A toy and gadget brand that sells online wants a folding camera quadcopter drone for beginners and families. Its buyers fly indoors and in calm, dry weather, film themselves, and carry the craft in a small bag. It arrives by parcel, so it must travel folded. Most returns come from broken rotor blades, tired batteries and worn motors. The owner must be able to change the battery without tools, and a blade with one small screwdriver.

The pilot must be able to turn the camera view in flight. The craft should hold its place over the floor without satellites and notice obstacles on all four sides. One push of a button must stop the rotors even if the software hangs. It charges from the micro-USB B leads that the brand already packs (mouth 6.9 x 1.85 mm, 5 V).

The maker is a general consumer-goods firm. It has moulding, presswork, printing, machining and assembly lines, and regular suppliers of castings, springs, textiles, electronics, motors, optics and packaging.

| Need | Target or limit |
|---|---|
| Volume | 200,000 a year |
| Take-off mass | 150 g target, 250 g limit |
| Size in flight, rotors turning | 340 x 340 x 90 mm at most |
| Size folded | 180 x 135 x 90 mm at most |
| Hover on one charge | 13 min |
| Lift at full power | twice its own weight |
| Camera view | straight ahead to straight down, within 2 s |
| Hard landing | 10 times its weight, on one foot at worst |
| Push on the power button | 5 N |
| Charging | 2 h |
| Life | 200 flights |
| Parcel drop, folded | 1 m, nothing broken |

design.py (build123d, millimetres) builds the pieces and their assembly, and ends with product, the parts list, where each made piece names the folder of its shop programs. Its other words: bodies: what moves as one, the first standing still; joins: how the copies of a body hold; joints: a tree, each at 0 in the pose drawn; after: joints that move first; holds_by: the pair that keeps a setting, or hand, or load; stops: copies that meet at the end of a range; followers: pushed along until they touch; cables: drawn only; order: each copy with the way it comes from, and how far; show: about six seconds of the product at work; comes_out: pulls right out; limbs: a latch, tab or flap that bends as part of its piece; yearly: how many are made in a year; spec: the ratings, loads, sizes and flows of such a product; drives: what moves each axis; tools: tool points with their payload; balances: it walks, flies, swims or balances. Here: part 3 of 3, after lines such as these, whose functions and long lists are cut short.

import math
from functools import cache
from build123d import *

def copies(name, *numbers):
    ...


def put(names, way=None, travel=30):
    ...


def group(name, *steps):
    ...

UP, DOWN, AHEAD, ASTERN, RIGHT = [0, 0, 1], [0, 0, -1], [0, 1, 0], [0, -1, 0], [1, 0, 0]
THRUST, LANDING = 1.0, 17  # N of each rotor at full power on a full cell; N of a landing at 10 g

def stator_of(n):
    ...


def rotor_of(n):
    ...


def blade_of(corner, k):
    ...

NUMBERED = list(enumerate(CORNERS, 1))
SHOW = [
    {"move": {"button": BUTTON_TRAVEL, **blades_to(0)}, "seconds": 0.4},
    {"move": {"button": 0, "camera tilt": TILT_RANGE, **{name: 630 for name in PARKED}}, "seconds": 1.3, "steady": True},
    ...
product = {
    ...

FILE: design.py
    "order": [
        put("Lower shell-1"),
        group("head", put("Camera bottom-1"), put(["Tilt servo-1", "Tilt servo output-1", "Servo horn-1", "Horn screw-1"], UP), put("Front camera-1", UP), put("Camera top-1", UP), put("Camera screw-1", DOWN),
              group("face", put("Camera bezel-1"), put("Camera window-1", ASTERN)), put("@face", AHEAD)),
        group("camera unit", put("Camera bracket-1"), put("@head", DOWN), put(copies("Cheek cap", 1, 2), DOWN), put(copies("Cheek screw", 1, 2), UP)),
        put("@camera unit", DOWN), put(copies("Bracket screw", 1, 2), UP),
        group("belly", put("Belly cover-1"), put("Video module-1", UP), put("Flow camera-1", UP)),
        put("@belly", DOWN), put(copies("Belly screw", 1, 2), DOWN),
        *[step for n, c in NUMBERED for step in (
            group(f"{c} arm", put(f"Arm-{n}"), put(stator_of(n) + rotor_of(n), UP), put(copies("Motor screw", 3 * n - 2, 3 * n - 1, 3 * n), DOWN, 45),
                  put(f"Arm cover-{n}", DOWN), put(f"Cover screw-{n}", DOWN)),
            put(f"@{c} arm", UP, 40))],
        group("flight board", put("Main board-1"), put("Battery connector-1", DOWN), put(["Power switch-1", "Power switch plunger-1"], UP),
              put(["Servo socket-1", *copies("Lamp socket", 1, 2), *copies("Serial socket", 1, 2)], UP), put("Power button-1", UP)),
        put("@flight board", UP), put(copies("Board screw", 1, 2, 3, 4), UP),
        group("nose", put("Nose grille-1"), put("Lamp board-1", ASTERN), put(copies("Lamp screw", 1, 2), ASTERN)),
        put("@nose", UP),
        group("roof", put("Upper shell-1"), put("Vent strip-1", UP), put("Tail trim-1", UP), put("Lamp board-2", DOWN), put(copies("Lamp screw", 3, 4), DOWN), put("Turret socket-1", DOWN)),
        put(["Servo plug-1", *copies("Lamp plug", 1, 2), *copies("Serial plug", 1, 2)], UP),
        put("@roof", UP, 40), put(copies("Shell screw", 1, 2, 3, 4, 5, 6), DOWN), put(copies("Hinge screw", 1, 2, 3, 4), DOWN),
        *[step for n, c in NUMBERED for step in (put([blade_of(c, 0), blade_of(c, 1)], UP), put(copies("Blade screw", 2 * n - 1, 2 * n), UP))],
        group("sensors", put("Turret board-1"), put(copies("Infrared emitter", 1, 2, 3, 4), UP), put("Infrared receiver-1", UP)),
        group("turret", put("Turret foot-1"), put("Turret plug-1", DOWN), put("Turret tray-1", UP), put("@sensors", UP), put("Turret cap-1", UP), put(copies("Turret screw", 1, 2), DOWN)),
        put("@turret", UP, 40),
        group("charger", put("Charge board-1"), put(["Battery contacts-1", "Charging socket-1"], AHEAD)),
        group("battery", put("Battery lid-1"), put("Cell-1", DOWN), put("Cell guard-1", DOWN), put("@charger", DOWN), put("Battery tray-1", DOWN)),
        put("@battery", ASTERN, 80),
    ],
    "show": SHOW,
    "spec": {"grams": 150,
             "volts": 3.7, "watts": 52, "run_hours": 0.22,
             "loads": [*[{"on": f"Motor base-{n}", "newtons": THRUST, "way": UP} for n, _ in NUMBERED], {"on": "Upper shell-1", "newtons": LANDING, "way": DOWN},
                       {"on": "Power button-1", "newtons": 5, "way": DOWN}]},
}
